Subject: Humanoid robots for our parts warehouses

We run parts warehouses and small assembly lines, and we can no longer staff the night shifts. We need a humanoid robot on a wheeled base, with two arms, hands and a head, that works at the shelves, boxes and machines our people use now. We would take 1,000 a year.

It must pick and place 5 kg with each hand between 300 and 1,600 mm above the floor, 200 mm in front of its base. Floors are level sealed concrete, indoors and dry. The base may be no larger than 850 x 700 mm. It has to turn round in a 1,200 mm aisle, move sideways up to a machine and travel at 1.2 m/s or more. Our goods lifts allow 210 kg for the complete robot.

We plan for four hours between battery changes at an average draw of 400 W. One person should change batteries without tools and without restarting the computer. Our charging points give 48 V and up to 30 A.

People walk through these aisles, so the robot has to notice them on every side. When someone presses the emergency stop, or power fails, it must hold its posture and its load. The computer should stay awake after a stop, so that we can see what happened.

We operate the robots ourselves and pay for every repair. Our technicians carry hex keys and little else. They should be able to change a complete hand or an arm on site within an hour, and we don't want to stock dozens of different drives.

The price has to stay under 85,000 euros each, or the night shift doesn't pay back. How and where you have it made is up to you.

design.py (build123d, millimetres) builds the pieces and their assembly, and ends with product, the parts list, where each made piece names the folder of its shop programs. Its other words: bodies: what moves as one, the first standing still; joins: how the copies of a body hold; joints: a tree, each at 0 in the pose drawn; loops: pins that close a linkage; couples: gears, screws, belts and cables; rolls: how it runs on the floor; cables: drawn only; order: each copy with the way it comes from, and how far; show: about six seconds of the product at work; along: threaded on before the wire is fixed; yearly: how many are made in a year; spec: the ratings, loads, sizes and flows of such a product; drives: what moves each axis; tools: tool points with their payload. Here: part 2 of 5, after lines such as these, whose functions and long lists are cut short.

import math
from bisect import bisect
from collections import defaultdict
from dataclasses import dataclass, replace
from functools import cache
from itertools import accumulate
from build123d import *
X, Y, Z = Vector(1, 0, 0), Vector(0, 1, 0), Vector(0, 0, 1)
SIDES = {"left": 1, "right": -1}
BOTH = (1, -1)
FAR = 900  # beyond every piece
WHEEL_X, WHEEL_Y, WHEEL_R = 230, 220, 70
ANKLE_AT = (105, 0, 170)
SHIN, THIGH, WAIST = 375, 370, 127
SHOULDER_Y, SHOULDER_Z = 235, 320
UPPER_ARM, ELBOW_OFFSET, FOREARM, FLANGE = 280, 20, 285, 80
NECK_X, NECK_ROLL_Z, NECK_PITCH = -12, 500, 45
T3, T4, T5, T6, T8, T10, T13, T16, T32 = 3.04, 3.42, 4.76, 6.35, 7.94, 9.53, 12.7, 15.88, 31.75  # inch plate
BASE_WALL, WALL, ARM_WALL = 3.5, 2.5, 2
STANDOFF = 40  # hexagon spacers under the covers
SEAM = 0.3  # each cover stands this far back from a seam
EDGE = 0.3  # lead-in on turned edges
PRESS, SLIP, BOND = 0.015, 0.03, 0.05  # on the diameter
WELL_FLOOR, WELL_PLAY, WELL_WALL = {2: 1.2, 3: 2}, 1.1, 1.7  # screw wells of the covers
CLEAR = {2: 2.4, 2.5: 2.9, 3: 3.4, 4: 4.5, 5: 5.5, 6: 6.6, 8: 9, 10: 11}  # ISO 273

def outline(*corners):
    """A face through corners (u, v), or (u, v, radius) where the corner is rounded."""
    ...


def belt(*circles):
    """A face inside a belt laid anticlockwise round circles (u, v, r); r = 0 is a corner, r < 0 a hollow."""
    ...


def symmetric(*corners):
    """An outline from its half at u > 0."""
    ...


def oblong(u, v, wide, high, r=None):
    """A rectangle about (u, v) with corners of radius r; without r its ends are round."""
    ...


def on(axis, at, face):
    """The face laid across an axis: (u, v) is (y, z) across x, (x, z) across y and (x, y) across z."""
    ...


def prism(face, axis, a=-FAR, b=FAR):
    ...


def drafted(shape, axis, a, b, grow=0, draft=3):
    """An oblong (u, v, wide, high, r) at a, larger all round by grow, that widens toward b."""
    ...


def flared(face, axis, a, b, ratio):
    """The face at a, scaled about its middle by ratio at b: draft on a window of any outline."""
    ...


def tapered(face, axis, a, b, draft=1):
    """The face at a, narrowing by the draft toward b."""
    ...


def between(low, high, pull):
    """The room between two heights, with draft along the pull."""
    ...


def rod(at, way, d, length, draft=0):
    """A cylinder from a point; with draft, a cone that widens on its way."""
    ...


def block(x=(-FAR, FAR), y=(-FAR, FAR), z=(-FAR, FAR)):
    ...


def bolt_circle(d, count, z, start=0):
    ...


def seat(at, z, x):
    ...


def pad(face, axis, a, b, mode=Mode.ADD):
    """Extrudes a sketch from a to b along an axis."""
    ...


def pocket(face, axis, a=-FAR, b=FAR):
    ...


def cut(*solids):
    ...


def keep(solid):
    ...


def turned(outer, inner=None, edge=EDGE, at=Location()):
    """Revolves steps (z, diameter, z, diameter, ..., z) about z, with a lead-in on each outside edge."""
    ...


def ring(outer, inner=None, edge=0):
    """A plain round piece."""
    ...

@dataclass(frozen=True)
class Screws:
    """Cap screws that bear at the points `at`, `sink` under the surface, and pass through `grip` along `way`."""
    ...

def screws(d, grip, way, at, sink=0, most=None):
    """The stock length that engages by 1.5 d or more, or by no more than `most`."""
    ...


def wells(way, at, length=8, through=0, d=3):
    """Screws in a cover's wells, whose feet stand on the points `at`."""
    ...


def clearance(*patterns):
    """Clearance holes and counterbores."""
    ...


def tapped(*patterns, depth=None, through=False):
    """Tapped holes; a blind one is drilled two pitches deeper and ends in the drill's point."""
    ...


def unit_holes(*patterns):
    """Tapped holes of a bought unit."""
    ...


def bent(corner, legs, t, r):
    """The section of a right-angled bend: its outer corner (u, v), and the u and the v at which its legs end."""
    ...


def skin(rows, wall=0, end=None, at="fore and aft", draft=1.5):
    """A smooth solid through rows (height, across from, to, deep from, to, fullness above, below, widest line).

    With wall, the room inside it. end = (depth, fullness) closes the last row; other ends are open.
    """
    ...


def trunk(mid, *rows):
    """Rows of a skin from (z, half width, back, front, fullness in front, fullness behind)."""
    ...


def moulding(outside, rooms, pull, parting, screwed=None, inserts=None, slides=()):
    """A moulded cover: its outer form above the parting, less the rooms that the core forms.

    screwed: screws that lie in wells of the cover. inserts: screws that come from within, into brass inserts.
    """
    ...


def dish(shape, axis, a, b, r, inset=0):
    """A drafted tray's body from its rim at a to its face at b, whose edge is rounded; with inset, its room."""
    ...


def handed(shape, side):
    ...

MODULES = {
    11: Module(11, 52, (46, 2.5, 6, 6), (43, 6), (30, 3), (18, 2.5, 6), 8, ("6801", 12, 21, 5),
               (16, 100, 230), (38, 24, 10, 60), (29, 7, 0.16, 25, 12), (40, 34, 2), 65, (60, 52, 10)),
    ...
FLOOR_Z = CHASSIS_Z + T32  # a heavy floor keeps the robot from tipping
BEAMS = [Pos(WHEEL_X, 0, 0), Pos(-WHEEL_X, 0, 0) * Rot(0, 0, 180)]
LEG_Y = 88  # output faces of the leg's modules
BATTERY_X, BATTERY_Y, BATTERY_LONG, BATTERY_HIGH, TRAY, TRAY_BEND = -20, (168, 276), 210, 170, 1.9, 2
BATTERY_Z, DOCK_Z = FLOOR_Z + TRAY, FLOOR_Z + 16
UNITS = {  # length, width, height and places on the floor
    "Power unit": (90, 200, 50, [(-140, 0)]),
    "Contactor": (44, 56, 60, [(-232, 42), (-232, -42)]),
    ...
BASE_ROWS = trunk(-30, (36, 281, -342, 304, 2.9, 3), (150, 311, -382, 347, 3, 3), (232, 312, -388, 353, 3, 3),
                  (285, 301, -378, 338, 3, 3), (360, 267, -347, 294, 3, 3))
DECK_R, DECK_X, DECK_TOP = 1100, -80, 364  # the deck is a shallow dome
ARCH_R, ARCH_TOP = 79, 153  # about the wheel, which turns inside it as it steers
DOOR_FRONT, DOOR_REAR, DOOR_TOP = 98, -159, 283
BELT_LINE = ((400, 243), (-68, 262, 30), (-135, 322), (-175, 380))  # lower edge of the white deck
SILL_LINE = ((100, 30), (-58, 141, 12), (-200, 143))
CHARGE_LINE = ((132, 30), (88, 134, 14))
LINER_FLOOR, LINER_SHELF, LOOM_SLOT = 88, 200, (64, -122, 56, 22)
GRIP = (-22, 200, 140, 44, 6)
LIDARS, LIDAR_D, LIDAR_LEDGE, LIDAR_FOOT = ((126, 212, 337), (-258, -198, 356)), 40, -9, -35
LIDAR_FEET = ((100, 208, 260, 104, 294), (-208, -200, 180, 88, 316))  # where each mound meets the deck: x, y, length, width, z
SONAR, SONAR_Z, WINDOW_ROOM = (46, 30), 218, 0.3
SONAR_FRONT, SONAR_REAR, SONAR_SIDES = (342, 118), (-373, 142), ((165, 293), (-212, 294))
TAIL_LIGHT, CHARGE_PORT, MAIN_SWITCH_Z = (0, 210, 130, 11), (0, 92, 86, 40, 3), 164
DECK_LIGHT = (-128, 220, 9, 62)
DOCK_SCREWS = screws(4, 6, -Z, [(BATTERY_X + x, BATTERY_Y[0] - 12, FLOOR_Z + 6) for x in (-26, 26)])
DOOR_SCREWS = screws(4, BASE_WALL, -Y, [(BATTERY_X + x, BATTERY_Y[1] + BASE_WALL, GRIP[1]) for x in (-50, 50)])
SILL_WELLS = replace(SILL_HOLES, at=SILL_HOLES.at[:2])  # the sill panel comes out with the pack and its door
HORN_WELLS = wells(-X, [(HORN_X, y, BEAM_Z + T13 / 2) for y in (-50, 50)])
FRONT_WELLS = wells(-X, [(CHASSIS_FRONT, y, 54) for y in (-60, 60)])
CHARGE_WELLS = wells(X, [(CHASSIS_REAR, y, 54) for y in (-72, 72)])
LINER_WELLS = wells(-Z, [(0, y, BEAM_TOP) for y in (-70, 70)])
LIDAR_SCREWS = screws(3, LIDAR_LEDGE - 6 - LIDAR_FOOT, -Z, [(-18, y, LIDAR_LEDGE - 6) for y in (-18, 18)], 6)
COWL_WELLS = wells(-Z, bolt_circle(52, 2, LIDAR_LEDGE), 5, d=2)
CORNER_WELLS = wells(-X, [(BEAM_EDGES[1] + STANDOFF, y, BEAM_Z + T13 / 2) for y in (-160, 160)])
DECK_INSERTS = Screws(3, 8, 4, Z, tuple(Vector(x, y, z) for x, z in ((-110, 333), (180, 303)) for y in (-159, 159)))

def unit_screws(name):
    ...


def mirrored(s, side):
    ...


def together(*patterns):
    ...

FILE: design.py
def make_battery_dock():
    y = (BATTERY_Y[0] - 24, BATTERY_Y[0])
    with BuildPart() as dock:
        pad(Pos(BATTERY_X, FLOOR_Z) * symmetric((32, 0), (32, 6), (20, 6), (20, 26)), "y", *y)
        pocket(oblong(BATTERY_X, DOCK_Z, 30, 12, 2), "y", y[1] - 13, y[1])
        clearance(DOCK_SCREWS)
    return dock.part


def make_unit(name):
    """A cased electrical unit with two mounting ears."""
    long, wide, high, _ = UNITS[name]
    with BuildPart() as unit:
        pad(oblong(0, 0, long, wide, 3), "z", 0, high)
        pad(oblong(0, 0, long - 8, wide + 24, 3), "z", 0, 3)
        clearance(unit_screws(name))
    return unit.part


@cache
def deck_dome(wall=0):
    arc = [Vector(0, 0, DECK_R - wall).rotate(Axis.X, a) for a in (-20, 0, 20)]
    rib = Face(Wire([Edge.make_three_point_arc(*arc), *Wire.make_polygon([arc[2], arc[2] - Z * 330, arc[0] - Z * 330, arc[0]], False).edges()]))
    dome = Pos(DECK_X, 0, DECK_TOP - DECK_R) * Solid.revolve(Rot(0, -40, 0) * rib, 80, Axis.Y)
    front = symmetric((92 + wall / 2, 265 - wall, 30 + wall), (170 + wall / 2, 345 - wall))
    rear = symmetric((112 + wall / 2, 281 - wall, 20 + wall), (160 + wall / 2, 350 - wall))
    return dome.cut(prism(front, "x", 200, FAR), flared(rear, "x", -270, -420, 1.06))


@cache
def base_form(wall=0):
    return skin(BASE_ROWS, wall) & deck_dome(wall)


@cache
def leg_well(grow=0):
    def plan(g):
        return outline(*((x, s * (152 + g), r + g) for x, r, s in ((314 + g, 125, -1), (314 + g, 125, 1), (-350 - g, 60, 1), (-350 - g, 60, -1))))

    return Solid.make_loft([on("z", z, plan(grow + g)).outer_wire() for z, g in ((70, -17), (400, 3))], ruled=True)


def over_belt(shift=0):
    return Pos(0, 0, shift) * prism(outline(*BELT_LINE, (-175, 420), (400, 420)), "y")


def lidar_mound(k, wall=0):
    (x, y, long, wide, z), (u, v, top) = LIDAR_FEET[k], LIDARS[k]
    rows = []
    for share, height in ((1, z), (0.42, top - 0.33 * (top - z)), (0, top)):
        a, b, length, width = (near + share * (far - near) for near, far in ((u, x), (v, y), (62, long), (58, wide)))
        rows.append(on("z", height - wall, oblong(a, b, length - 1.2 * wall, width - 1.2 * wall, width / 2 - 1 - 0.6 * wall)).outer_wire())
    return Solid.make_loft(rows)


def lidar_hole(k):
    return rod(Vector(LIDARS[k]) - Z * 5, Z, LIDAR_D + 2, 6, draft=-1)


def sonar_windows(axis, u, a, b):
    return prism(oblong(u, SONAR_Z, *SONAR), axis, a, b)


def wheel_arches():
    """Each is round, seen from the side and from the end."""
    arch = lambda u, s: oblong(s * (u - ARCH_R + 200), ARCH_TOP - 200, 400, 400, ARCH_R)
    return [prism(arch(WHEEL_X, a), "y") & prism(Pos(0, 1) * arch(WHEEL_Y, b), "x") for a in BOTH for b in BOTH]


def make_front_shell():
    with BuildPart() as form:
        add(skin(BASE_ROWS))
        cut(over_belt(-2 * SEAM), *wheel_arches(), *(sonar_windows("x", s * SONAR_FRONT[1], 0, FAR) for s in BOTH))
    slides = [sonar_windows("y", SONAR_SIDES[0][0], s * 250, s * FAR) for s in BOTH]
    fixed = together(FRONT_WELLS, HORN_WELLS.moved(BEAMS[0]))
    return moulding(form.part, [skin(BASE_ROWS, BASE_WALL)], X, DOOR_FRONT + SEAM, fixed, slides=slides)


def make_rear_shell():
    with BuildPart() as form:
        add(base_form())
        cut(*wheel_arches(), *(sonar_windows("x", s * SONAR_REAR[1], -FAR, 0) for s in BOTH))
        pocket(symmetric(*CHARGE_LINE), "x", -FAR, 0)
        pocket(oblong(*TAIL_LIGHT), "x", -FAR, 0)
        cut(rod((0, 0, MAIN_SWITCH_Z), -X, 19, FAR))
    door = block((DOOR_REAR - SEAM, FAR), z=(0, DOOR_TOP + SEAM))
    rooms = [base_form(BASE_WALL), leg_well() & block(z=(250, FAR)), over_belt(-2 * SEAM), door]
    slides = [sonar_windows("y", SONAR_SIDES[1][0], s * 250, s * FAR) for s in BOTH] + [rod((*LIDARS[1][:2], 300), Z, 62, FAR)]
    return moulding(form.part, rooms, -X, 100, together(HORN_WELLS, CORNER_WELLS).moved(BEAMS[1]), slides=slides)


def make_charge_panel():
    with BuildPart() as form:
        add(skin(BASE_ROWS))
        keep(flared(Pos(0, -3 * SEAM) * symmetric(*CHARGE_LINE), "x", -300, -390, 0.982))
        cut(drafted(CHARGE_PORT, "x", -357, -390, draft=0.7), prism(oblong(*CHARGE_PORT), "x", -357, -300))
    return moulding(form.part, [skin(BASE_ROWS, BASE_WALL)], -X, 290, CHARGE_WELLS)


def sill_region(shift=0):
    return prism(Pos(0, shift) * outline(*SILL_LINE, (-200, 20), (100, 20)), "y")


def make_battery_door(side):
    s, floor = SIDES[side], BATTERY_Y[1]
    front, rear, top = DOOR_FRONT - SEAM, DOOR_REAR + SEAM, DOOR_TOP - SEAM
    edge = outline((front, 20), (front, top), (rear, top), (rear, 20))
    with BuildPart() as form:
        add(skin(BASE_ROWS, draft=0))
        keep(prism(edge, "y", 0, s * FAR))
        cut(over_belt(-2 * SEAM), sill_region(SEAM), drafted(GRIP, "y", s * (floor + BASE_WALL), s * 330))
        clearance(mirrored(DOOR_SCREWS, side))
    room = skin(BASE_ROWS, BASE_WALL, draft=0).cut(drafted(GRIP, "y", s * floor, s * 330, 3))
    return moulding(form.part, [room], Y * s, 240)


def make_sill_panel(side):
    s = SIDES[side]
    with BuildPart() as form:
        add(skin(BASE_ROWS, draft=0))
        keep(sill_region(-SEAM) & block((DOOR_REAR + SEAM, 84), (0, s * FAR)))
        cut(*wheel_arches())
    return moulding(form.part, [skin(BASE_ROWS, BASE_WALL, draft=0)], Y * s, 240, mirrored(SILL_WELLS, side))


def make_deck():
    with BuildPart() as form:
        add(base_form())
        add(lidar_mound(0))
        cut(leg_well())
    room = base_form(BASE_WALL).fuse(lidar_mound(0, BASE_WALL))
    lights = [handed(prism(oblong(*DECK_LIGHT), "z", 300, 360), side) for side in SIDES]
    return moulding(form.part, [room, block(z=(0, 375)).cut(over_belt()), *lights, lidar_hole(0)], Z, 235, inserts=DECK_INSERTS)


def make_deck_light(side):
    with BuildPart() as strip:
        add(handed(prism(oblong(*DECK_LIGHT), "z", 300, 400), side))
        keep(deck_dome())
        cut(deck_dome(BASE_WALL))
    return strip.part


def make_lidar_cowl():
    return moulding(lidar_mound(1), [lidar_mound(1, WALL), deck_dome(), lidar_hole(1)], Z, 305, COWL_WELLS.moved(Pos(LIDARS[1])))


def make_well_liner():
    def floor(w):
        shelf, low = LINER_SHELF - w, LINER_FLOOR - w
        line = ((-400, shelf), (-120 - w / 3, shelf, 30 - w), (26 - w / 3, low, 8 + w), (181 + w, low, 4 + w), (187 + w, shelf, 10 - w), (400, shelf))
        return prism(outline(*line, (400, 420), (-400, 420)), "y")

    with BuildPart() as form:
        add(leg_well(BASE_WALL))
        keep(floor(BASE_WALL))
        for s in BOTH:
            pocket(oblong(ANKLE_AT[0], s * (LEG_Y + T16 / 2), 138, T16 + 2, 1), "z")
        pocket(oblong(*LOOM_SLOT), "z")
    rooms = [leg_well() & floor(0), block((-420, 400), (-300, 300), (230, FAR)).cut(deck_dome(BASE_WALL))]
    fixed = together(*(LINER_WELLS.moved(b) for b in BEAMS))
    feet = [rod(p - Z * WELL_FLOOR[3], Z, 13, 8, draft=3) for p in fixed.at]
    outside = form.part.fuse(*feet).cut(*(rod(p + Z, -Z, CLEAR[3], 5) for p in fixed.at))
    rooms[0] = rooms[0].fuse(*(rod(p, Z, 8, 20, draft=3) for p in fixed.at))
    ears = DECK_INSERTS.at  # they take the bosses of the deck
    outside = outside.fuse(*(rod(p, Z, 17, 30, draft=3) for p in ears)).cut(*(rod(p - Z, Z, CLEAR[3], 6) for p in ears))
    rooms += [rod(p + Z * DECK_INSERTS.grip, Z, 10, 30, draft=3) for p in ears]
    return moulding(outside, rooms, -Z, -380)


def make_tail_light():
    y, z, wide, high = TAIL_LIGHT
    with BuildPart() as strip:
        pad(oblong(y, z, wide - WINDOW_ROOM, high - WINDOW_ROOM), "x", -FAR, -380)
        keep(skin(BASE_ROWS))
    return strip.part


def make_lidar():
    with BuildPart() as lidar:
        turned((LIDAR_FOOT, 58, LIDAR_LEDGE, LIDAR_D, 20), edge=0)
        fillet(lidar.edges().sort_by(Axis.Z)[-1], 18)
        clearance(LIDAR_SCREWS)
        unit_holes(COWL_WELLS)
    return lidar.part


def make_ultrasonic_sensor():
    """Looks along x; its face slants with the shell."""
    with BuildPart() as sensor:
        pad(oblong(0, 0, *(size - WINDOW_ROOM for size in SONAR)), "x", -30, 30)
        keep(Rot(0, 0, 14) * block((-12, 0)))
        cut(*(Rot(0, 0, 14) * rod((-0.4, y, 0), X, 12, 5) for y in (-9, 9)))
    return sensor.part


def make_charging_port():
    y, z, wide, high, r = CHARGE_PORT
    with BuildPart() as port:
        pad(oblong(y, z, wide - WINDOW_ROOM, high - WINDOW_ROOM, r), "x", -366, -330)
        pocket(oblong(y, z, 76, 32, 2), "x", -366, -346)
        add([rod((-346, y + 18 * s, z), -X, 14, 4) for s in BOTH])
    return port.part


def button(hole, head, high, deep):
    """A panel button on z = 0."""
    with BuildPart() as piece:
        turned((-deep, hole, 0, hole + 5, 2, 0.7 * head, high / 2 + 1, head, high + 2), edge=0)
        fillet(piece.edges().sort_by(Axis.Z)[-1], high / 3)
    return piece.part


def make_main_switch():
    return button(19, 16, 3, 28)


# ======== Leg
LEG_PLATE_Y = 58  # inner faces of the shin and hip plates
SHIN_R, SHIN_HALF, SHIN_FRONT, SHIN_HUB, THIGH_R, THIGH_HALF = 72, 75, 20, (116, 84.5), 70, 111
SHIN_INSET = 7  # from the covers to the plates' edges
LEG_SEAT = seat((0, LEG_Y, 0), -Y, Z)
IDLER_SEAT = seat((0, -LEG_Y, 0), Y, Z)
KNEE_SEAT = seat((0, LEG_Y, SHIN), -Y, -Z)
IDLER_BORE, IDLER_D, IDLER_WIDE = 30, 47, 9  # 6906 bearing
IDLER_SEAT_D = round(IDLER_D - 2 * PRESS, 3)
IDLER_Z = LEG_Y - LEG_PLATE_Y - T13  # from the stub axle's face to its bearing
SPACERS = [(-48, SHIN / 2 + z) for z in (-90, -30, 30, 90)]
SHIN_TIES = [(-20, 0, z) for z in (90, SHIN - 90)]  # holes for the loom's ties
SPACER_SCREWS = screws(6, T13 - 6.3, -Y, [(x, LEG_PLATE_Y + T13 - 6.3, z) for x, z in SPACERS], 6.3)
SHIN_CHANNEL, CHANNEL_FLOOR = (0, SHIN / 2, 74, SHIN - 224, 10), 3
BRIDGE_X, BRIDGE_Z = -59, (66, 162)
BRIDGE_SCREWS = screws(5, T10, -Y, [(BRIDGE_X, LEG_Y + T10, z) for z in (84, 114, 144)])
BRIDGE_WELLS = wells(-X, [(T13 / 2, y, 114) for y in (-55, 55)], 6)
THIGH_INSERTS = Screws(3, 14, T10, Y, tuple(Vector(x, LEG_Y, z) for x, z in ((38, 170), (38, 222), (-38, 200))), WALL)
OVAL = (0, THIGH - 33, 70, 166, 35)


def shin_wells(way):
    x = way * ((SHIN_FRONT if way > 0 else SHIN_R) - SHIN_INSET)
    return wells(-X * way, [(x, s * (LEG_PLATE_Y + T13 / 2), z) for s in BOTH for z in (100, SHIN - 100)])


def shin_profile(inset):
    """Two barrels; the front is set back between them."""
    r, hollow = SHIN_R - inset, 30
    return belt((0, 0, r), *((SHIN_FRONT + hollow, z, -hollow - inset) for z in (91, SHIN - 91)), (0, SHIN, r))


def module_seat(m, place, plate):
    """The bore and the counterbored holes by which a module hangs in a plate."""
    cut(place * rod((0, 0, m.seat_z - plate), Z, m.spigot, plate))
    clearance(m.front_screws(plate).moved(place))


def output_seat(m, place, plate, sink=0):
    """The pilot bore and the holes by which a link sits on a module's output."""
    cut(place * rod((0, 0, 0), -Z, m.pilot, plate))
    clearance(m.link_screws(plate, sink).moved(place))


def idler_seat(place):
    """For a 6906 bearing, against a shoulder."""
    cut(place * rod((0, 0, IDLER_Z), Z, IDLER_SEAT_D, IDLER_WIDE), place * rod((0, 0, IDLER_Z), Z, 42, T13))


def shin_plate(side):
    s = SIDES[side]
    pad(shin_profile(SHIN_INSET), "y", s * LEG_PLATE_Y, s * (LEG_PLATE_Y + T13))
    pocket(oblong(-18, SHIN / 2, 28, 120), "y")
    cut(*(rod(p, Y * s, 6.4, FAR) for p in SHIN_TIES))
    clearance(mirrored(SPACER_SCREWS, side))
    tapped(shin_wells(1), shin_wells(-1))


def make_shin_drive_plate():
    with BuildPart() as plate:
        shin_plate("left")
        for place in (LEG_SEAT, KNEE_SEAT):
            module_seat(MODULES[32], place, T13)
    return plate.part


def make_shin_idler_plate():
    with BuildPart() as plate:
        shin_plate("right")
        for z in (0, SHIN):
            idler_seat(Pos(0, 0, z) * IDLER_SEAT)
    return plate.part


def make_shin_spacer():
    with BuildPart() as spacer:
        turned((-LEG_PLATE_Y, 21, LEG_PLATE_Y), edge=0.5)
        tapped(*(replace(SPACER_SCREWS, way=-Z * s, at=(Z * (s * SPACER_SCREWS.at[0].Y),)) for s in BOTH))
    return spacer.part


def make_stub_axle():
    """Has the face of a size 32 output disc, and carries the loom."""
    m = MODULES[32]
    with BuildPart() as axle:
        turned((-2, m.pilot - SLIP, 0, m.disc[0] - 2, IDLER_Z - 1, 34, IDLER_Z, IDLER_BORE + PRESS, IDLER_Z + 10), 20)
        tapped(m.link_screws(T10), depth=IDLER_Z - 1, through=True)
    return axle.part


def make_idler_outer_ring():
    return ring((0, IDLER_D, IDLER_WIDE), 38.55, EDGE)


def make_idler_inner_ring():
    return ring((0, 38.45, IDLER_WIDE), IDLER_BORE, EDGE)


def shin_form(way, wall=0):
    lean = 100 * math.tan(math.radians(1))
    wedge = lambda half: prism(outline((-way * 100, -half - lean), (way * 100, lean - half), (way * 100, half - lean), (-way * 100, half + lean)), "z")
    body = prism(shin_profile(wall), "y") & wedge(SHIN_HALF - wall)
    faces = body.faces().sort_by(Axis.Y)
    d, end = SHIN_HUB
    hubs = [rod((0, -100, z), Y, d - 2 * wall, 200) & wedge(end - wall) for z in (0, SHIN)]
    return body.fillet(8 - wall, faces[0].edges() + faces[-1].edges()).fuse(*hubs)


def shin_channel(wall=0):
    body = drafted(SHIN_CHANNEL, "x", CHANNEL_FLOOR - wall, 50, 0.4 * wall, draft=42)
    return body.fillet(3 + wall, body.faces().sort_by(Axis.X)[0].edges())


def shin_cover(way):
    outside, room = shin_form(way), shin_form(way, WALL)
    if way > 0:
        outside, room = outside.cut(shin_channel()), room.cut(shin_channel(WALL))
    axles = [rod((0, -100, z), Y, MODULES[32].disc[0] + 3, 200) for z in (0, SHIN)]
    return moulding(outside, [room, *axles], X * way, SEAM, shin_wells(way))


def make_shin_front_cover():
    return shin_cover(1)


def make_shin_rear_cover():
    return shin_cover(-1)


def make_thigh_plate():
    with BuildPart() as plate:
        pad(belt((0, 0, THIGH_R - 4), (0, THIGH, THIGH_R - 4)), "y", LEG_Y, LEG_Y + T10)
        pocket(oblong(0, THIGH / 2, 48, THIGH - 140), "y")
        for z in (0, THIGH):
            output_seat(MODULES[32], Pos(0, 0, z) * LEG_SEAT, T10)
        clearance(BRIDGE_SCREWS, THIGH_INSERTS)
    return plate.part


def make_thigh_liner():
    with BuildPart() as liner:
        pad(belt((0, 0, THIGH_R - 2.5), (0, THIGH, THIGH_R - 2.5)), "y", LEG_Y - WALL, LEG_Y)
        cut(*(rod((0, 0, z), Y, MODULES[32].disc[0] + 2, FAR) for z in (0, THIGH)))
        pocket(oblong(BRIDGE_X - 10, sum(BRIDGE_Z) / 2, T13 + 21, 82, 1), "y")
        clearance(THIGH_INSERTS)
    return liner.part


def make_thigh_cover(side):
    s, shape = SIDES[side], (0, THIGH / 2, 2 * THIGH_R, THIGH + 2 * THIGH_R, THIGH_R)
    outside, room = (dish(shape, "y", s * (LEG_Y - 4), s * THIGH_HALF, 12, wall) for wall in (0, WALL))
    return moulding(outside, [room], Y * s, LEG_Y - WALL, inserts=mirrored(THIGH_INSERTS, side))


def make_hip_cap():
    return moulding(dish(OVAL, "y", THIGH_HALF - 1, THIGH_HALF + WALL, 1.5), [], Y, THIGH_HALF)


def make_thigh_bridge():
    with BuildPart() as bridge:
        pad(oblong(0, sum(BRIDGE_Z) / 2, 2 * LEG_Y, 80, 0), "x", -T13 / 2, T13 / 2)
        tapped(*(mirrored(BRIDGE_SCREWS, side).moved(Pos(-BRIDGE_X, 0, 0)) for side in SIDES))
        tapped(BRIDGE_WELLS, depth=T13, through=True)
    return bridge.part


def make_bridge_cover():
    def shape(x, g):
        half, (low, high) = LEG_Y - WALL - SEAM - g, BRIDGE_Z
        face = symmetric((half, low + g, 4 - g), (half, 218 - g, 4 - g), (68 + g, 218 - g, 10 - g), (64 + g, high - g, 14 + g))
        return on("x", x, face).outer_wire()

    deep = THIGH_R + BRIDGE_X
    bodies = {w: Solid.make_loft([shape(-w, w), shape(deep - w, w + 0.4)], ruled=True) for w in (0, ARM_WALL)}
    outside, room = (body.fillet(1.5 * ARM_WALL - w, body.faces().sort_by(Axis.X)[-1].edges()) for w, body in bodies.items())
    return moulding(outside, [room, prism(oblong(0, sum(BRIDGE_Z) / 2, T13 + 1, 81, 0), "y", -100, 100)], X, SEAM, BRIDGE_WELLS)


# ======== Hip cross and pelvis
CROSS_X, CROSS_Z, ROLL_PIN = 79, 66, 28
YOKE_X, YOKE_TOP = CROSS_X + 1, WAIST - 1
ROLL_SEAT = seat((-CROSS_X, 0, 0), -X, Z)
ROLL_IDLER = seat((YOKE_X - IDLER_Z, 0, 0), X, Z)
YAW_SEAT = seat((0, 0, -1), Z, Y)
CROSS_SCREWS = screws(6, T13 - 6.3, -Y, [(s * (CROSS_X - T13 / 2), LEG_PLATE_Y + T13 - 6.3, z) for s in BOTH for z in (-48, 0, 48)], 6.3)
YOKE_SCREWS = screws(6, T13 - 6.3, -Z, [(s * (YOKE_X + T13 / 2), y, YOKE_TOP - 6.3) for s in BOTH for y in (-32, 0, 32)], 6.3)
PELVIS_WELLS = wells(X, [(-YOKE_X - T13, y, 84) for y in (-28, 28)])

PELVIS_INSERTS = Screws(3, 12, T13 - 4.7, X, tuple(Vector(YOKE_X + 4.7, y, z) for y, z in ((-28, 70), (28, 70), (0, -34))), 4.7)
HIP_WELLS = wells(-Y, [(x, LEG_PLATE_Y + T13, 0) for x in (-59, 59)])
HIP_COVER = (83, 70, 16)  # half width, half height, edge radius
PELVIS_ROWS = trunk(0, (-72, 74, -112, 104, 2.6, 2.4), (-58, 90, -123, 117, 2.6, 2.4), (-25, 104, -128, 124, 2.5, 2.4), (25, 113, -128, 126, 2.3, 2.4),
                    (80, 114, -122, 120, 2.15, 2.3), (WAIST - 0.5, 108, -108, 108, 2, 2))
PELVIS_ENDS = (PELVIS_ROWS[0][0] + 0.1, PELVIS_ROWS[-1][0] - 0.1)
HIP_ARCH = ((78, -100), (92, -10, 200), (86, 75, 14), (0, 77, 20), (-95, 112, 8), (-105, -100))  # higher behind, where the thighs fold
ROLL_CAP = ((0, -202), (54, -202, 8), (57, -160, 20), (64, -150, 8), (65, -100))  # radius, x


def cross_side(side):
    s = SIDES[side]
    pad(oblong(0, 0, 2 * CROSS_X, 2 * CROSS_Z, 8), "y", s * LEG_PLATE_Y, s * (LEG_PLATE_Y + T13))
    clearance(mirrored(CROSS_SCREWS, side))
    tapped(mirrored(HIP_WELLS, side), depth=T13, through=True)


def make_hip_drive_plate():
    with BuildPart() as plate:
        cross_side("left")
        module_seat(MODULES[32], LEG_SEAT, T13)
    return plate.part


def make_hip_idler_plate():
    with BuildPart() as plate:
        cross_side("right")
        idler_seat(IDLER_SEAT)
    return plate.part


def cross_end(way):
    pad(oblong(0, 0, 2 * LEG_PLATE_Y, 2 * CROSS_Z - 16, 0), "x", way * (CROSS_X - T13), way * CROSS_X)
    tapped(*(mirrored(CROSS_SCREWS, side) for side in SIDES))


def make_hip_rear_plate():
    with BuildPart() as plate:
        cross_end(-1)
        output_seat(MODULES[25], ROLL_SEAT, T13, 6.3)
    return plate.part


def make_hip_front_plate():
    with BuildPart() as plate:
        cross_end(1)
        cut(rod((0, 0, 0), X, ROLL_PIN, FAR))
    return plate.part


def make_hip_cover():
    """One of two like halves; the loom leaves between them at the top."""
    def form(w):
        half, high, r = (size - w for size in HIP_COVER)
        return prism(outline((-1, -high - 1.2), (half, -high, r), (half, high, r), (-1, high + 1.2)), "x", -100, 100)

    outside = form(0) & tapered(oblong(0, 0, 2 * CROSS_X + 1, 200, 0), "y", -2, 90, 0.6)
    lips = block(y=(LEG_PLATE_Y + T13 + SEAM, 90)).cut(tapered(oblong(0, 0, 2 * CROSS_X + 1 - 2 * ARM_WALL, 200, 0), "y", -2, 92, 0.6))
    rooms = [form(ARM_WALL).cut(lips), block(y=(-1, LEG_PLATE_Y + 2), z=(0, 100)), rod((0, 0, 0), Y, MODULES[32].disc[0] + 5, 90, draft=-0.6)]
    return moulding(outside, rooms, Y, SEAM, HIP_WELLS)


def make_roll_trunnion():
    with BuildPart() as trunnion:
        turned((IDLER_Z - 13, ROLL_PIN + 3 * PRESS, IDLER_Z - 1, 34, IDLER_Z, IDLER_BORE + PRESS, IDLER_Z + 10), 16)
    return trunnion.part


def yoke_plate(way, r):
    top = YOKE_TOP - T13
    pad(belt((0, 0, r), (44, top, 0), (-44, top, 0)), "x", way * YOKE_X, way * (YOKE_X + T13))
    tapped(YOKE_SCREWS)


def make_pelvis_rear_plate():
    with BuildPart() as plate:
        yoke_plate(-1, 54)
        module_seat(MODULES[25], ROLL_SEAT, T13)
        cut(rod((0, 0, 60), -X, 12, FAR))  # roll drive's lead
        tapped(PELVIS_WELLS)
    return plate.part


def make_pelvis_front_plate():
    with BuildPart() as plate:
        yoke_plate(1, 42)
        idler_seat(ROLL_IDLER)
        clearance(PELVIS_INSERTS)
    return plate.part


def make_pelvis_top_plate():
    with BuildPart() as plate:
        pad(oblong(0, 0, 2 * (YOKE_X + T13), 88, 4), "z", YOKE_TOP - T13, YOKE_TOP)
        output_seat(MODULES[25], Pos(0, 0, WAIST) * YAW_SEAT, T13, 6.3)
        clearance(YOKE_SCREWS)
    return plate.part


def make_pelvis_front_cover():
    rooms = [skin(PELVIS_ROWS, WALL), *(prism(outline(*HIP_ARCH), "y", s * 36, s * FAR) for s in BOTH)]
    return moulding(skin(PELVIS_ROWS) & between(*PELVIS_ENDS, X), rooms, X, SEAM, inserts=PELVIS_INSERTS)


def roll_cap_form(wall=0):
    profile = [(max(r - wall, 0), x + wall, *(c + wall * (1 if c > 10 else -1) for c in corner)) for r, x, *corner in ROLL_CAP]
    drum = seat((0, 0, 0), X, -Z) * Solid.revolve(on("y", 0, outline(*profile, (0, profile[-1][1]))), 360, Axis.Z)
    return drum.fuse(drafted((0, 50, 30, 24, 9), "x", wall - 190, wall - 140, -wall, draft=1))  # over the drive's lead


def make_pelvis_rear_cover():
    with BuildPart() as form:
        add(skin(PELVIS_ROWS))
        keep(between(*PELVIS_ENDS, -X))
        cut(rod((0, 0, 0), -X, 2 * ROLL_CAP[-1][0] - 0.4, FAR))
    arches = [prism(outline(*HIP_ARCH), "y", s * 20, s * FAR) for s in BOTH]
    return moulding(form.part, [skin(PELVIS_ROWS, WALL)], -X, SEAM, PELVIS_WELLS, slides=arches)


def roll_cap_screws():
    """The roll module's own rear screws hold the cap."""
    return MODULES[25].rear_screws(WELL_FLOOR[3]).moved(ROLL_SEAT)


def make_roll_cap():
    fixed = roll_cap_screws()
    with BuildPart() as form:
        add(roll_cap_form())
        cut(*(rod(p, -X, 8, 30, draft=1) for p in fixed.at))
        clearance(fixed)
    room = roll_cap_form(WALL).cut(*(rod(p + X * WELL_FLOOR[3], -X, 13, 30, draft=1) for p in fixed.at))
    return moulding(form.part, [room], -X, 116)


# ======== Torso
TORSO_ROWS = trunk(0, (0.5, 108, -108, 108, 2, 2), (60, 103, -109, 110, 2.1, 2), (130, 107, -124, 117, 2.3, 2), (200, 124, -146, 127, 2.5, 2.1),
                   (270, 144, -162, 135, 2.7, 2.3), (330, 152, -162, 137, 2.7, 2.6), (380, 145, -147, 114, 2.4, 2.5), (420, 108, -126, 80, 2, 2.2),
                   (460, 62, -94, 50, 2, 2.1), (492, 49, -72, 38, 2, 2), (548, 46, -61, 34, 2, 2))
COLLAR_ROWS = TORSO_ROWS[5:9] + trunk(0, (492, 47, -69, 35, 2, 2), (520, 44, -60, 31, 2, 2), (556, 42, -55, 29, 2, 2))
COLLAR_TOP = ((31, 517), (-56, 551))
FLANK = ((0, 122), (66, 190, 200), (110, 300, 110), (68, 392, 55), (0, 396), (-58, 392, 55), (-118, 280, 110), (-84, 160, 90))  # seen from the side
FLANK_LIGHT = ((38, 182), (76, 250), (85, 314))
WAIST_LINE = ((0, 122), (-140, 52))  # top of the white band behind
NECK_LINE = ((135, 383), (-50, 460), (-150, 424))  # foot of the black collar
BACK_YOKE = ((46, 179, 44), (84, 250, 120), (160, 360), (160, 480))
RING_Z, RING_D, RING_WIDE, RING_X = 296, 108, 9, -150
RING_LEADS = (RING_Z, RING_Z - 49)
CHEST_WINDOW, CHEST_FLOOR = (0, 262, 72, 24, 12), 130
BUTTON_PAD, BUTTON_X, STOP_Y, POWER_Y = (0, 92, 92, 42, 21), -120, 20, -25
FRONT_STOP, STOP_PAD = Vector(140, 0, 320), 44  # level with the shoulders; diameter of its flat
PORT_FLAP = (0, 145, 88, 42, 12)
FRAME_X, FRAME_TOP = 53, 385
FRAME_OUT = FRAME_X + T6
ARM_ROOT, SHOULDER_PLATE = 135, 8  # output face of the first arm module
ARM_SEAT = seat((0, ARM_ROOT, SHOULDER_Z), -Y, -Z)
FLANK_BOSS = 159
FRAME_FOOT = screws(5, T6, -X, [(FRAME_OUT, y, T13 / 2) for y in (-48, -36, 36, 48)])
FRAME_ARM = screws(4, T6, -X, [(FRAME_OUT, s * (ARM_ROOT - 5), SHOULDER_Z + z) for s in BOTH for z in (-24, 0, 24)])
FRAME_NECK = screws(4, T6, -X, [(FRAME_OUT, y, FRAME_TOP - 4) for y in (-22, 22)])
FLANK_WELLS = wells(-Y, [(0, ARM_ROOT - 1, SHOULDER_Z + s * 38) for s in BOTH])
COVER_POSTS = {"Chest": (1, 24, CHEST_WINDOW[1]), "Lower back": (-1, 58, 166), "Back yoke": (-1, 88, 342), "Spine panel": (-1, 36, 358)}
BAND_WELLS = wells(X, [(-FRAME_OUT, y, 34) for y in (-40, 40)])
COMPUTER_Z, SPEAKER_Z = 245, 340
FAN_X, FAN_Z = -FRAME_OUT - STANDOFF, SPEAKER_Z + 40  # it blows out through the grille behind the neck
CONVERTER_SEAT = seat((FRAME_OUT, 0, 225), X, Z)  # supplies the hands
COMPUTER_SCREWS = screws(3, 4, X, [(-FRAME_OUT - 4, y, COMPUTER_Z + z) for y in (-62, 62) for z in (-40, 40)])
FAN_SCREWS = screws(3, 15, X, [(FAN_X - 15, s * 20, FAN_Z - 20) for s in BOTH])
SPEAKER_SCREWS = screws(3, 15, -X, [(FRAME_OUT + 15, p.Y, p.Z) for p in FAN_SCREWS.at])  # behind, these holes take the fan's spacers
HALF_TURN = Rot(0, 0, 180)


def post_wells(name):
    way, y, z = COVER_POSTS[name]
    return wells(-X * way, [(way * (FRAME_OUT + STANDOFF), s * y, z) for s in BOTH])


def make_waist_plate():
    with BuildPart() as plate:
        pad(oblong(0, 0, 2 * FRAME_X, 112, 0), "z", 0, T13)
        module_seat(MODULES[25], YAW_SEAT, T13)
        tapped(FRAME_FOOT, FRAME_FOOT.moved(HALF_TURN))
    return plate.part


def make_torso_plate():
    """One plate serves as front and back of the frame."""
    tip = ARM_ROOT - 1
    with BuildPart() as plate:
        pad(symmetric((56, 0), (56, 125, 60), (tip, SHOULDER_Z - 32, 4), (tip, SHOULDER_Z + 31, 4), (40, FRAME_TOP + 1, 10)), "x", FRAME_X, FRAME_OUT)
        pocket(symmetric((26, 30, 12), (28, 130, 40), (52, 240, 14)), "x")
        for s in BOTH:
            pocket(oblong(s * 96, 304, 34, 42, 12), "x")
        pocket(oblong(0, SPEAKER_Z - 14, 40, 56), "x")
        clearance(FRAME_FOOT, FRAME_ARM, FRAME_NECK)
        posts = wells(-X, [(FRAME_OUT, s * y, z) for _, y, z in COVER_POSTS.values() for s in BOTH])
        tapped(posts, unit_screws("Converter").moved(CONVERTER_SEAT), depth=T6, through=True)
        tapped(*(s.moved(HALF_TURN) for s in (BAND_WELLS, COMPUTER_SCREWS)), SPEAKER_SCREWS, depth=T6, through=True)
    return plate.part


def make_shoulder_plate():
    corners = symmetric((22, -44, 6), (FRAME_X, -30), (FRAME_X, 30), (22, 44, 6))
    with BuildPart() as plate:
        pad(Pos(0, SHOULDER_Z) * corners, "y", ARM_ROOT - 1 - SHOULDER_PLATE, ARM_ROOT - 1)
        module_seat(MODULES[20], ARM_SEAT, SHOULDER_PLATE)
        tapped(FRAME_ARM, FRAME_ARM.moved(HALF_TURN))
        tapped(FLANK_WELLS, depth=SHOULDER_PLATE, through=True)
    return plate.part


def make_neck_plate():
    with BuildPart() as plate:
        pad(oblong(0, 0, 2 * FRAME_X, 60, 0), "z", FRAME_TOP - 8, FRAME_TOP)
        clearance(servo_case_screws(8).moved(Pos(NECK_X, 0, 0) * NECK_YAW_SEAT))
        tapped(FRAME_NECK, FRAME_NECK.moved(HALF_TURN))
    return plate.part


def make_standoff():
    with BuildPart() as post:
        with BuildSketch():
            RegularPolygon(3, 6, major_radius=False)
        extrude(amount=STANDOFF)
        add(rod((0, 0, 0), -Z, 3, 6))
        cut(rod((0, 0, STANDOFF), -Z, 3, 8))
    return post.part


def make_computer():
    with BuildPart() as computer:
        pad(oblong(0, COMPUTER_Z, 134, 92, 4), "x", -FRAME_OUT - 4, -FRAME_OUT)
        pad(oblong(0, COMPUTER_Z, 110, 120, 4), "x", -FRAME_OUT - 52, -FRAME_OUT)
        cut(*(block((-FAR, -FRAME_OUT - 28), (y - 3, y + 3)) for y in range(-45, 46, 10)))
        add(rod((-FRAME_OUT - 38, 0, COMPUTER_Z), -X, 28, 14))
        cut(seat((-FRAME_OUT - 38, 0, COMPUTER_Z), -X, Z) * ring((0, 80, 15), 28))
        clearance(COMPUTER_SCREWS)
    return computer.part


def make_fan():
    with BuildPart() as fan:
        pad(oblong(0, FAN_Z, 50, 50, 4), "x", FAN_X - 15, FAN_X)
        cut(seat((FAN_X - 2, 0, FAN_Z), -X, Z) * ring((0, 46, 14), 22))
        clearance(FAN_SCREWS)
    return fan.part


def make_speaker():
    with BuildPart() as speaker:
        pad(oblong(0, SPEAKER_Z, 50, 50, 4), "x", FRAME_OUT, FRAME_OUT + 15)
        cut(rod((FRAME_OUT + 9, 0, SPEAKER_Z), X, 14, 6, draft=66))
        clearance(SPEAKER_SCREWS)
    return speaker.part


def flank_region(grow=0):
    face = outline(*FLANK)
    return prism(Face(face.outer_wire().offset_2d(grow, Kind.INTERSECTION)) if grow else face, "y")


def over_line(a, b, shift=0):
    """All that lies above the line from a to b, seen from the side."""
    a, b = Vector(*a), Vector(*b)
    a, b = a + (a - b) * 3, b + (b - a) * 3
    return prism(outline((a.X, a.Y + shift), (b.X, b.Y + shift), (b.X, FAR), (a.X, FAR)), "y")


def spine_region(g=0):
    return prism(belt((0, RING_Z, 63 + g), (146, 392, -100 + g), (56 + g, 480, 0), (-56 - g, 480, 0), (-146, 392, -100 + g)), "x", -FAR, 0)


def stop_pad(wall=0):
    """The flat on which the front stop button sits."""
    return rod(FRONT_STOP - X * wall, -X, STOP_PAD - 2 * wall, 30, draft=6)


def make_chest():
    with BuildPart() as form:
        add(skin(TORSO_ROWS))
        cut(over_line(*NECK_LINE[:2]), drafted(CHEST_WINDOW, "x", CHEST_FLOOR, 150, 0.2, draft=25))
        cut(rod((0, 0, CHEST_WINDOW[1]), X, 16, FAR))  # sound port
        add(stop_pad())
        cut(rod((0, 0, FRONT_STOP.Z), X, 22, FAR))
    room = skin(TORSO_ROWS, WALL).fuse(stop_pad(WALL)).cut(drafted(CHEST_WINDOW, "x", CHEST_FLOOR - WALL, 150, 1.8, draft=25))
    return moulding(form.part, [room, flank_region(SEAM)], X, SEAM, post_wells("Chest"))


def make_chest_grille():
    with BuildPart() as grille:
        pad(oblong(*CHEST_WINDOW), "x", CHEST_FLOOR, CHEST_FLOOR + WALL)
        for z in (-5, 0, 5):
            pocket(oblong(0, CHEST_WINDOW[1] + z, 30, 2.5), "x")
    return grille.part


def flank_strip(side):
    line = Wire([Edge.make_three_point_arc(*FLANK_LIGHT)])
    return prism(Face(line.offset_2d(4.5)), "y", 0, SIDES[side] * FAR)


def make_flank(side):
    s = SIDES[side]
    boss = lambda w: rod((0, s * (FLANK_BOSS - w), SHOULDER_Z), -Y * s, 94 - 2 * w, 30, draft=8)
    with BuildPart() as form:
        add(skin(TORSO_ROWS, draft=0))
        keep(flank_region(-SEAM) & block(y=(0, s * FAR)))
        add(boss(0))
        cut(rod((0, 0, SHOULDER_Z), Y * s, 63, FAR), flank_strip(side))
        cut(*(prism(oblong(-26, z, 76, 3), "y") for z in range(186, 250, 8)))  # louvres
    return moulding(form.part, [skin(TORSO_ROWS, WALL, draft=0).fuse(boss(WALL))], Y * s, 60, mirrored(FLANK_WELLS, side))


def inlay(rows, window, **how):
    """What fills a window of a skin."""
    with BuildPart() as piece:
        add(window)
        keep(skin(rows, **how))
        cut(skin(rows, WALL, **how))
    return piece.part


def make_flank_light(side):
    return inlay(TORSO_ROWS, flank_strip(side), draft=0)


def make_waist_band():
    with BuildPart() as form:
        add(skin(TORSO_ROWS))
        cut(over_line(*WAIST_LINE, -3 * SEAM))
    return moulding(form.part, [skin(TORSO_ROWS, WALL)], -X, SEAM, BAND_WELLS)


def make_lower_back():
    with BuildPart() as form:
        add(skin(TORSO_ROWS))
        cut(prism(Pos(0, -2 * SEAM) * symmetric(*BACK_YOKE), "x"), block(z=(300, FAR)))
        add(drafted(BUTTON_PAD, "x", BUTTON_X, -90, draft=6))
        pocket(oblong(*PORT_FLAP), "x", -FAR, 0)
        cut(rod((0, STOP_Y, BUTTON_PAD[1]), -X, 22, FAR), rod((0, POWER_Y, BUTTON_PAD[1]), -X, 16, FAR))  # IEC 60947-5-1 holes
    room = skin(TORSO_ROWS, WALL).fuse(drafted(BUTTON_PAD, "x", BUTTON_X + WALL, -88, -WALL, draft=6))
    under = block((-300, 100), z=(-10, 200)).cut(over_line(*WAIST_LINE))
    return moulding(form.part, [room, flank_region(SEAM), under], -X, 4, post_wells("Lower back"))


def make_port_flap():
    y, z, wide, high, r = PORT_FLAP
    with BuildPart() as form:
        add(skin(TORSO_ROWS))
        keep(prism(oblong(y, z, wide + 0.06, high + 0.06, r + 0.03), "x", -FAR, 0))  # a tight fit holds it
        pocket(oblong(y, z + high / 2, 24, 6), "x")  # finger notch
    return moulding(form.part, [skin(TORSO_ROWS, WALL)], -X, 90)


def make_back_yoke():
    with BuildPart() as form:
        add(skin(TORSO_ROWS))
        keep(prism(symmetric(*BACK_YOKE), "x"))
        cut(spine_region(SEAM), over_line(*NECK_LINE[1:]))
    collar = over_line(*NECK_LINE[:2]) & block((NECK_LINE[1][0] - 5, 100))
    return moulding(form.part, [skin(TORSO_ROWS, WALL), flank_region(SEAM), collar], -X, SEAM, post_wells("Back yoke"))


def make_spine_panel():
    with BuildPart() as form:
        add(skin(TORSO_ROWS))
        keep(spine_region(-SEAM))
        cut(over_line(*NECK_LINE[1:]), rod((RING_X, 0, RING_Z), -X, RING_D, 30, draft=2))
        cut(*(prism(oblong(0, z, 72, 3, 1), "x", -FAR, 0) for z in range(370, 402, 6)))  # grille
        cut(*(rod((0, 0, z), -X, 5, FAR) for z in RING_LEADS))
    room = skin(TORSO_ROWS, WALL).cut(rod((RING_X + WALL, 0, RING_Z), -X, RING_D + 2 * WALL, 30, draft=2))
    return moulding(form.part, [room], -X, 70, post_wells("Spine panel"))


def make_back_light():
    return ring((0, RING_D - 0.4, 12), RING_D - 2 * RING_WIDE, 1.5)


def make_terminal_socket():
    return ring((0, RING_D - 2 * RING_WIDE - 4, 9), (0, 0, 2, 20, 5, 66, 9), 0.8)


def make_stop_button():
    return button(22, 38, 18, 36)


def make_power_button():
    return button(16, 14, 3, 24)


def make_collar():
    """Its top follows the jaw."""
    under = prism(outline(*NECK_LINE, (-200, 300), (200, 300)), "y")
    return moulding(skin(COLLAR_ROWS).cut(over_line(*COLLAR_TOP)), [skin(COLLAR_ROWS, WALL), under], Z, 380)


# ======== Neck and head
SERVO_D, SERVO_LONG, NECK_BEND = 40, 41, 3.2
NECK_YAW_SEAT = seat((0, 0, FRAME_TOP + SERVO_LONG), -Z, X)
NECK_ROLL_SEAT = seat((22, 0, 0), -X, Z)
NECK_PITCH_SEAT = seat((0, 21, 0), -Y, Z)
HEAD_ROWS = trunk(30, (-57, 28, 6, 90, 2.3, 2), (-50, 37, -9, 97, 2.4, 2), (-37, 47, -30, 103, 2.5, 2), (-15, 54.5, -50, 108, 2.6, 2),
                  (33, 61, -63, 113, 2.7, 2.1), (80, 67, -72, 119, 2.8, 2.1), (158, 67, -68, 124, 2.9, 2))
HEAD_FORM = {"end": (47, 2.6), "draft": 0}
VISOR = ((150, 106), (97, 105, 12), (52, 38, 14), (60, -30, 40), (68, -62), (150, -62))  # seen from the side
JAW = ((80, -62), (42, -47, 80), (0, -17, 70), (-100, 19), (-100, -62))
BROW_Z = 122
GLASS, VISOR_BOND, BROW_BOND = 2, 0.15, 0.1  # wall and bond lines
BROW = ((153, BROW_Z + 12), (99, BROW_Z + 11, 6), (99, BROW_Z - 11, 6), (153, BROW_Z - 12))
TEMPLE = ((45, 43, 12), (90, 120, 12), (24, 134, 60), (-34, 118, 26), (-30, 43, 10))
EAR, EAR_Y, REAR_EYE, BAND_Z, DISPLAY_X, DISPLAY_Z = (32, 28), 58.5, (-71.5, 0, 94), 22, 112.5, 43
HEAD_BAND = (-60, BAND_Z, 130, 6, 3)
HEAD_PLATE_Y, FACE_X = 21 + T3, 80
HEAD_POSTS = ((-20, 80), (40, 110))
HEAD_POST = 70
FACE_UNITS = {"Depth camera": BROW_Z, "Face display": DISPLAY_Z, "Stereo camera": -14}


def servo_case_screws(plate):
    return screws(3, plate, -Z, bolt_circle(30, 4, SERVO_LONG + plate, 45))


def servo_horn_screws():
    return screws(3, T3, Z, bolt_circle(16, 4, -T3, 45))


def face_screws(name):
    return screws(3, T3, X, [(FACE_X - T3, y, FACE_UNITS[name]) for y in (-10, 10)])


def head_wells(side):
    if side == "left":
        return wells(-Y, [(x, HEAD_PLATE_Y, z) for x, z in HEAD_POSTS], 10, T3)
    return wells(Y, [(x, HEAD_PLATE_Y - T3 - HEAD_POST, z) for x, z in HEAD_POSTS])


def make_neck_servo():
    with BuildPart() as case:
        turned((2, SERVO_D, SERVO_LONG), (2, 24.1, 10.1, 0, SERVO_LONG), 0.8)
        unit_holes(servo_case_screws(T3), servo_case_screws(8))
    return case.part


def make_neck_servo_horn():
    with BuildPart() as horn:
        turned((0, 24, 10))
        unit_holes(servo_horn_screws())
    return horn.part


def make_neck_yaw_bracket():
    foot, back = FRAME_TOP + SERVO_LONG, NECK_ROLL_SEAT.position.X - SERVO_LONG - T3
    with BuildPart() as bracket:
        pad(bent((back, foot), (14, NECK_ROLL_Z + 18), T3, NECK_BEND), "y", -18, 18)
        pad(oblong(0, NECK_ROLL_Z - 82, 36, 200, 12), "x", -FAR, FAR, Mode.INTERSECT)
        cut(rod((back, 0, NECK_ROLL_Z), X, 9, T3))  # lead to the pitch servo
        clearance(servo_horn_screws().moved(NECK_YAW_SEAT), servo_case_screws(T3).moved(Pos(0, 0, NECK_ROLL_Z) * NECK_ROLL_SEAT))
    return bracket.part


def make_neck_roll_bracket():
    front, side = NECK_ROLL_SEAT.position.X + T3, NECK_PITCH_SEAT.position.Y - SERVO_LONG - T3
    with BuildPart() as bracket:
        pad(bent((front, side), (-17, 12), T3, NECK_BEND), "z", NECK_PITCH - 17, NECK_PITCH + 17)
        pad(outline((-12, -12, 8), (12, -12, 8), (12, NECK_PITCH), (-12, NECK_PITCH)), "x", front - T3, front)
        clearance(servo_horn_screws().moved(NECK_ROLL_SEAT), servo_case_screws(T3).moved(Pos(0, 0, NECK_PITCH) * NECK_PITCH_SEAT))
    return bracket.part


def make_head_frame():
    with BuildPart() as frame:
        pad(bent((FACE_X, HEAD_PLATE_Y), (-30, -22), T3, NECK_BEND), "z", -21, 130)
        pocket(outline((60, -50), (60, 22, 10), (22, 22, 6), (13, -13, 8), (-13, -13, 8), (-31, 70), (-40, 70), (-40, -50)), "y")
        pocket(outline((-31, 90), (30, 137), (-40, 137)), "y")
        pocket(oblong(28, 66, 58, 52, 12), "y")
        clearance(servo_horn_screws().moved(NECK_PITCH_SEAT), head_wells("left"), *map(face_screws, FACE_UNITS))
    return frame.part


def make_head_post():
    with BuildPart() as post:
        with BuildSketch():
            RegularPolygon(3, 6, major_radius=False)
        extrude(amount=HEAD_POST)
        cut(rod((0, 0, 0), Z, 3, 8), rod((0, 0, HEAD_POST), -Z, 3, 8))
    return post.part


def camera(name, wide, high, deep, lenses):
    z = FACE_UNITS[name]
    with BuildPart() as unit:
        pad(oblong(0, z, wide, high), "x", FACE_X, FACE_X + deep)
        cut(*(rod((FACE_X + deep, y, z), -X, 10, 1.5) for y in lenses))
        unit_holes(face_screws(name))
    return unit.part


def make_depth_camera():
    return camera("Depth camera", 90, 22, 23, (-32, -11, 11, 32))


def make_stereo_camera():
    return camera("Stereo camera", 44, 16, 18, (-14, 14))


def make_face_display():
    with BuildPart() as display:
        turned((FACE_X, 40, DISPLAY_X - 10, 50, DISPLAY_X), at=seat((0, 0, DISPLAY_Z), X, Z))
        unit_holes(face_screws("Face display"))
    return display.part


def make_display_light():
    return ring((DISPLAY_X - 7, 58, DISPLAY_X + 0.5), 50 + BOND)


def make_fisheye_camera():
    with BuildPart() as eye:
        turned((-14, 18, 2, 12, 7), edge=0)
        fillet(eye.edges().sort_by(Axis.Z)[-1], 4.5)
    return eye.part


def make_head_shell(side):
    s, top = SIDES[side], HEAD_ROWS[-1][0] - 0.6
    with BuildPart() as form:
        add(skin(HEAD_ROWS, **HEAD_FORM))
        cut(*(flared(face, "y", -s, 80 * s, ratio) for face, ratio in ((outline(*VISOR), 1.012), (outline(*BROW), 1.08), (outline(*JAW), 1.02))))
        cut(drafted(HEAD_BAND, "y", -s, 80 * s, draft=0.6), rod((EAR[0], 0, EAR[1]), Y * s, 18 + BOND, FAR))
        keep(between(-100, top, Y * s))
    rooms = [skin(HEAD_ROWS, WALL, **HEAD_FORM) & between(-100, top - WALL, Y * s), rod(Vector(REAR_EYE) + X * 20, -X, 18 + BOND, 100)]
    return moulding(form.part, rooms, Y * s, SEAM / 2, head_wells(side))


def head_glass(edge, bond, *holes):
    behind = block((0, 140), z=(-60, 200)).cut(prism(Face(outline(*edge).outer_wire().offset_2d(-bond, Kind.INTERSECTION)), "y"))
    return moulding(skin(HEAD_ROWS, **HEAD_FORM), [skin(HEAD_ROWS, GLASS, **HEAD_FORM), behind, *holes], X, 40)


def make_visor():
    return head_glass(VISOR, VISOR_BOND, rod((DISPLAY_X - 16, 0, DISPLAY_Z), X, 59, 24, draft=-1))


def make_brow_glass():
    return head_glass(BROW, BROW_BOND)


def make_temple_panel(side):
    s = SIDES[side]
    with BuildPart() as form:
        add(skin(HEAD_ROWS, -1.8, **HEAD_FORM))
        keep(prism(outline(*TEMPLE), "y", 0, s * FAR))
    return moulding(form.part, [skin(HEAD_ROWS, -0.1, **HEAD_FORM)], Y * s, 20)


def make_head_light():
    return inlay(HEAD_ROWS, prism(oblong(*HEAD_BAND), "y"), **HEAD_FORM)


# ======== Arm: left and right share all pieces
ROOT_TURN = 15  # the screws at the root of the bracket miss its plate
ROOT_SEAT = seat((0, ARM_ROOT - SHOULDER_Y, 0), -Y, X) * Rot(0, 0, ROOT_TURN)
ROOT_END, ROOT_FLAT = -46, 27
SHOULDER_X, UPPER_FOOT, ELBOW_Y, ELBOW_FOOT = -36, -67, 31, -58  # faces on which the modules sit
SHOULDER_FORK, ELBOW_FORK, GAP = 40, 33, 0.6  # half widths between the cheeks; between covers that turn on each other
SHOULDER_BACK, UPPER_NECK, UPPER_FOOT_R, ELBOW_NECK = -SHOULDER_FORK - 8, 24.5, 36, 17  # the necks are half widths
ROOT_FILLET, RIB_GAP, RIB_COVE = 3, 0.5, 10  # ribs of the links: loaded corners, room to a module, coves
HEEL_X, HEEL_TIP, HEEL_OPEN, SHOULDER_RIM = (-30, -24.5), -35, 41, 3
UPPER_RIB, UPPER_RIB_END = ((40, -64), (25, -56, 3), (12, -56, 3), (7, -60, RIB_COVE)), -19  # under the roof
BACK_RIB, BACK_RIB_HIGH = (11, -28, 14, 58, 3), 3  # on both sides of the loom
BEAM_RIB_END, ELBOW_SOLE, ELBOW_RIB_Y, ELBOW_LOOM_Z = -262, 8, 23, -45.5
FOREARM_NECK, FOREARM_EYE, FOREARM_RIB_X, WRIST_RIB_Y, WRIST_RIB_Z = 24, 32.5, 16.5, 21, -46
UPPER_TWIST = UPPER_FOOT - MODULES[17].length
FOREARM_TWIST = ELBOW_FOOT - MODULES[11].length
CRANK_X, CRANK_Z, CRANK_R = 26, -164, 16  # two links bend the wrist: one pulls while the other pushes
CROSS_D, CROSS_FLAT, CROSS_TOP, WRIST_Y, WRIST_FOOT, WRIST_R = 70, 30.5, 34.5, 30, -61, 42.5
CROSS_ENDS, CROSS_PLAY = ((2, 58.5), (9.5, CROSS_D), (50, CROSS_D), (52, 66)), 0.2  # z and diameter: it tapers under the domes
LINK_PIN, LINK_BUSH, LINK_X, LINK_SPAN = 6, 8, CROSS_FLAT + 0.2, FOREARM + CRANK_Z
LINK_CLIP, CLIP_Z = (4, 9, 0.7), T4 + 0.4  # DIN 6799: groove, outside, thickness
TRUNNION_D, WRIST_BEARING, FLANGE_PILOT = 14, 16, 13  # F688 bearing
FORK_X, FORK_OUT, FORK_Z, FORK_BAR = 36, 40, -211, (10, 30)
SHOULDER_SEAT, SHOULDER_OUT = seat((SHOULDER_X, 0, 0), X, -Y), seat((SHOULDER_X, 0, 0), X, Y)
UPPER_SEAT, UPPER_OUT = seat((0, 0, UPPER_TWIST), Z, Y), seat((0, 0, UPPER_TWIST), Z, X)
ELBOW_SEAT, ELBOW_OUT = seat((ELBOW_OFFSET, ELBOW_Y, -UPPER_ARM), -Y, Z), seat((0, ELBOW_Y, 0), -Y, X)
FOREARM_OUT = seat((0, 0, FOREARM_TWIST), Z, Y)
FOREARM_SEAT = Pos(-ELBOW_OFFSET, 0, 0) * FOREARM_OUT
CRANK_OUT = seat((CRANK_X, 0, 0), -X, Z)
CRANK_SEAT = Pos(0, 0, CRANK_Z) * CRANK_OUT
WRIST_SEAT, WRIST_OUT = seat((0, WRIST_Y, 0), -Y, -X), seat((0, WRIST_Y, 0), -Y, X)
SHOULDER_SCREWS = MODULES[20].link_screws(SHOULDER_X - SHOULDER_BACK, 4.3).moved(SHOULDER_OUT)
UPPER_SCREWS = MODULES[17].rear_screws(7).moved(UPPER_SEAT)
ELBOW_SCREWS = MODULES[17].link_screws(8, 3.3).moved(ELBOW_OUT)
FORK_FRONT = screws(4, FORK_OUT - 4.3 - (CRANK_X - 6), -X, [(FORK_OUT - 4.3, 0, FORK_Z + z) for z in (-10, 0, 10)], 4.3)
FORK_REAR = screws(4, FORK_FRONT.grip - 5, -X, FORK_FRONT.at, FORK_FRONT.sink).moved(HALF_TURN)
FLANGE_SCREWS = screws(3, 6, Z, bolt_circle(22, 4, WRIST_FOOT - 6, 45), 5)
HOUSING_WELLS = wells(-Z, [(0, y, ROOT_FLAT) for y in (-53, -65)])
SHOULDER_WELLS = wells(X, [(SHOULDER_BACK, y, UPPER_FOOT + 3.5) for y in (-9, 9)])
CAP_WELLS = wells(-X, [(UPPER_FOOT_R + ARM_WALL, y, UPPER_FOOT + 3.5) for y in (-6, 6)], 10, ARM_WALL)
UPPER_WELLS = {"left": wells(-Y, [(0, ELBOW_Y - 1, z) for z in (-172, -215)]), "right": wells(Y, [(0, -23, -155)])}
ELBOW_WELLS = {"left": wells(-Y, [(-ELBOW_OFFSET, ELBOW_FORK + 6, ELBOW_FOOT + 3)]), "right": wells(Y, [(-ELBOW_OFFSET, -26, ELBOW_FOOT + 3)])}
FOREARM_WELLS = wells(-Y, [(0, FORK_BAR[0] / 2, FORK_Z + z) for z in (-9, 9)], 6)
FORK_WELLS = wells(-X, [(FORK_OUT, 0, z - FOREARM) for z in (14, 27)], 5, d=2)
DOME_WELLS = wells(-Z, [(0, y, CROSS_TOP) for y in (-10, 10)], 5, d=2)
WRIST_WELLS = wells(-Y, [(0, WRIST_Y - 2, WRIST_FOOT + 4)])

DRUM_R, ELBOW_R, CAP_LINE, CUFF = 46.5, 43, -76, 34 - FOREARM
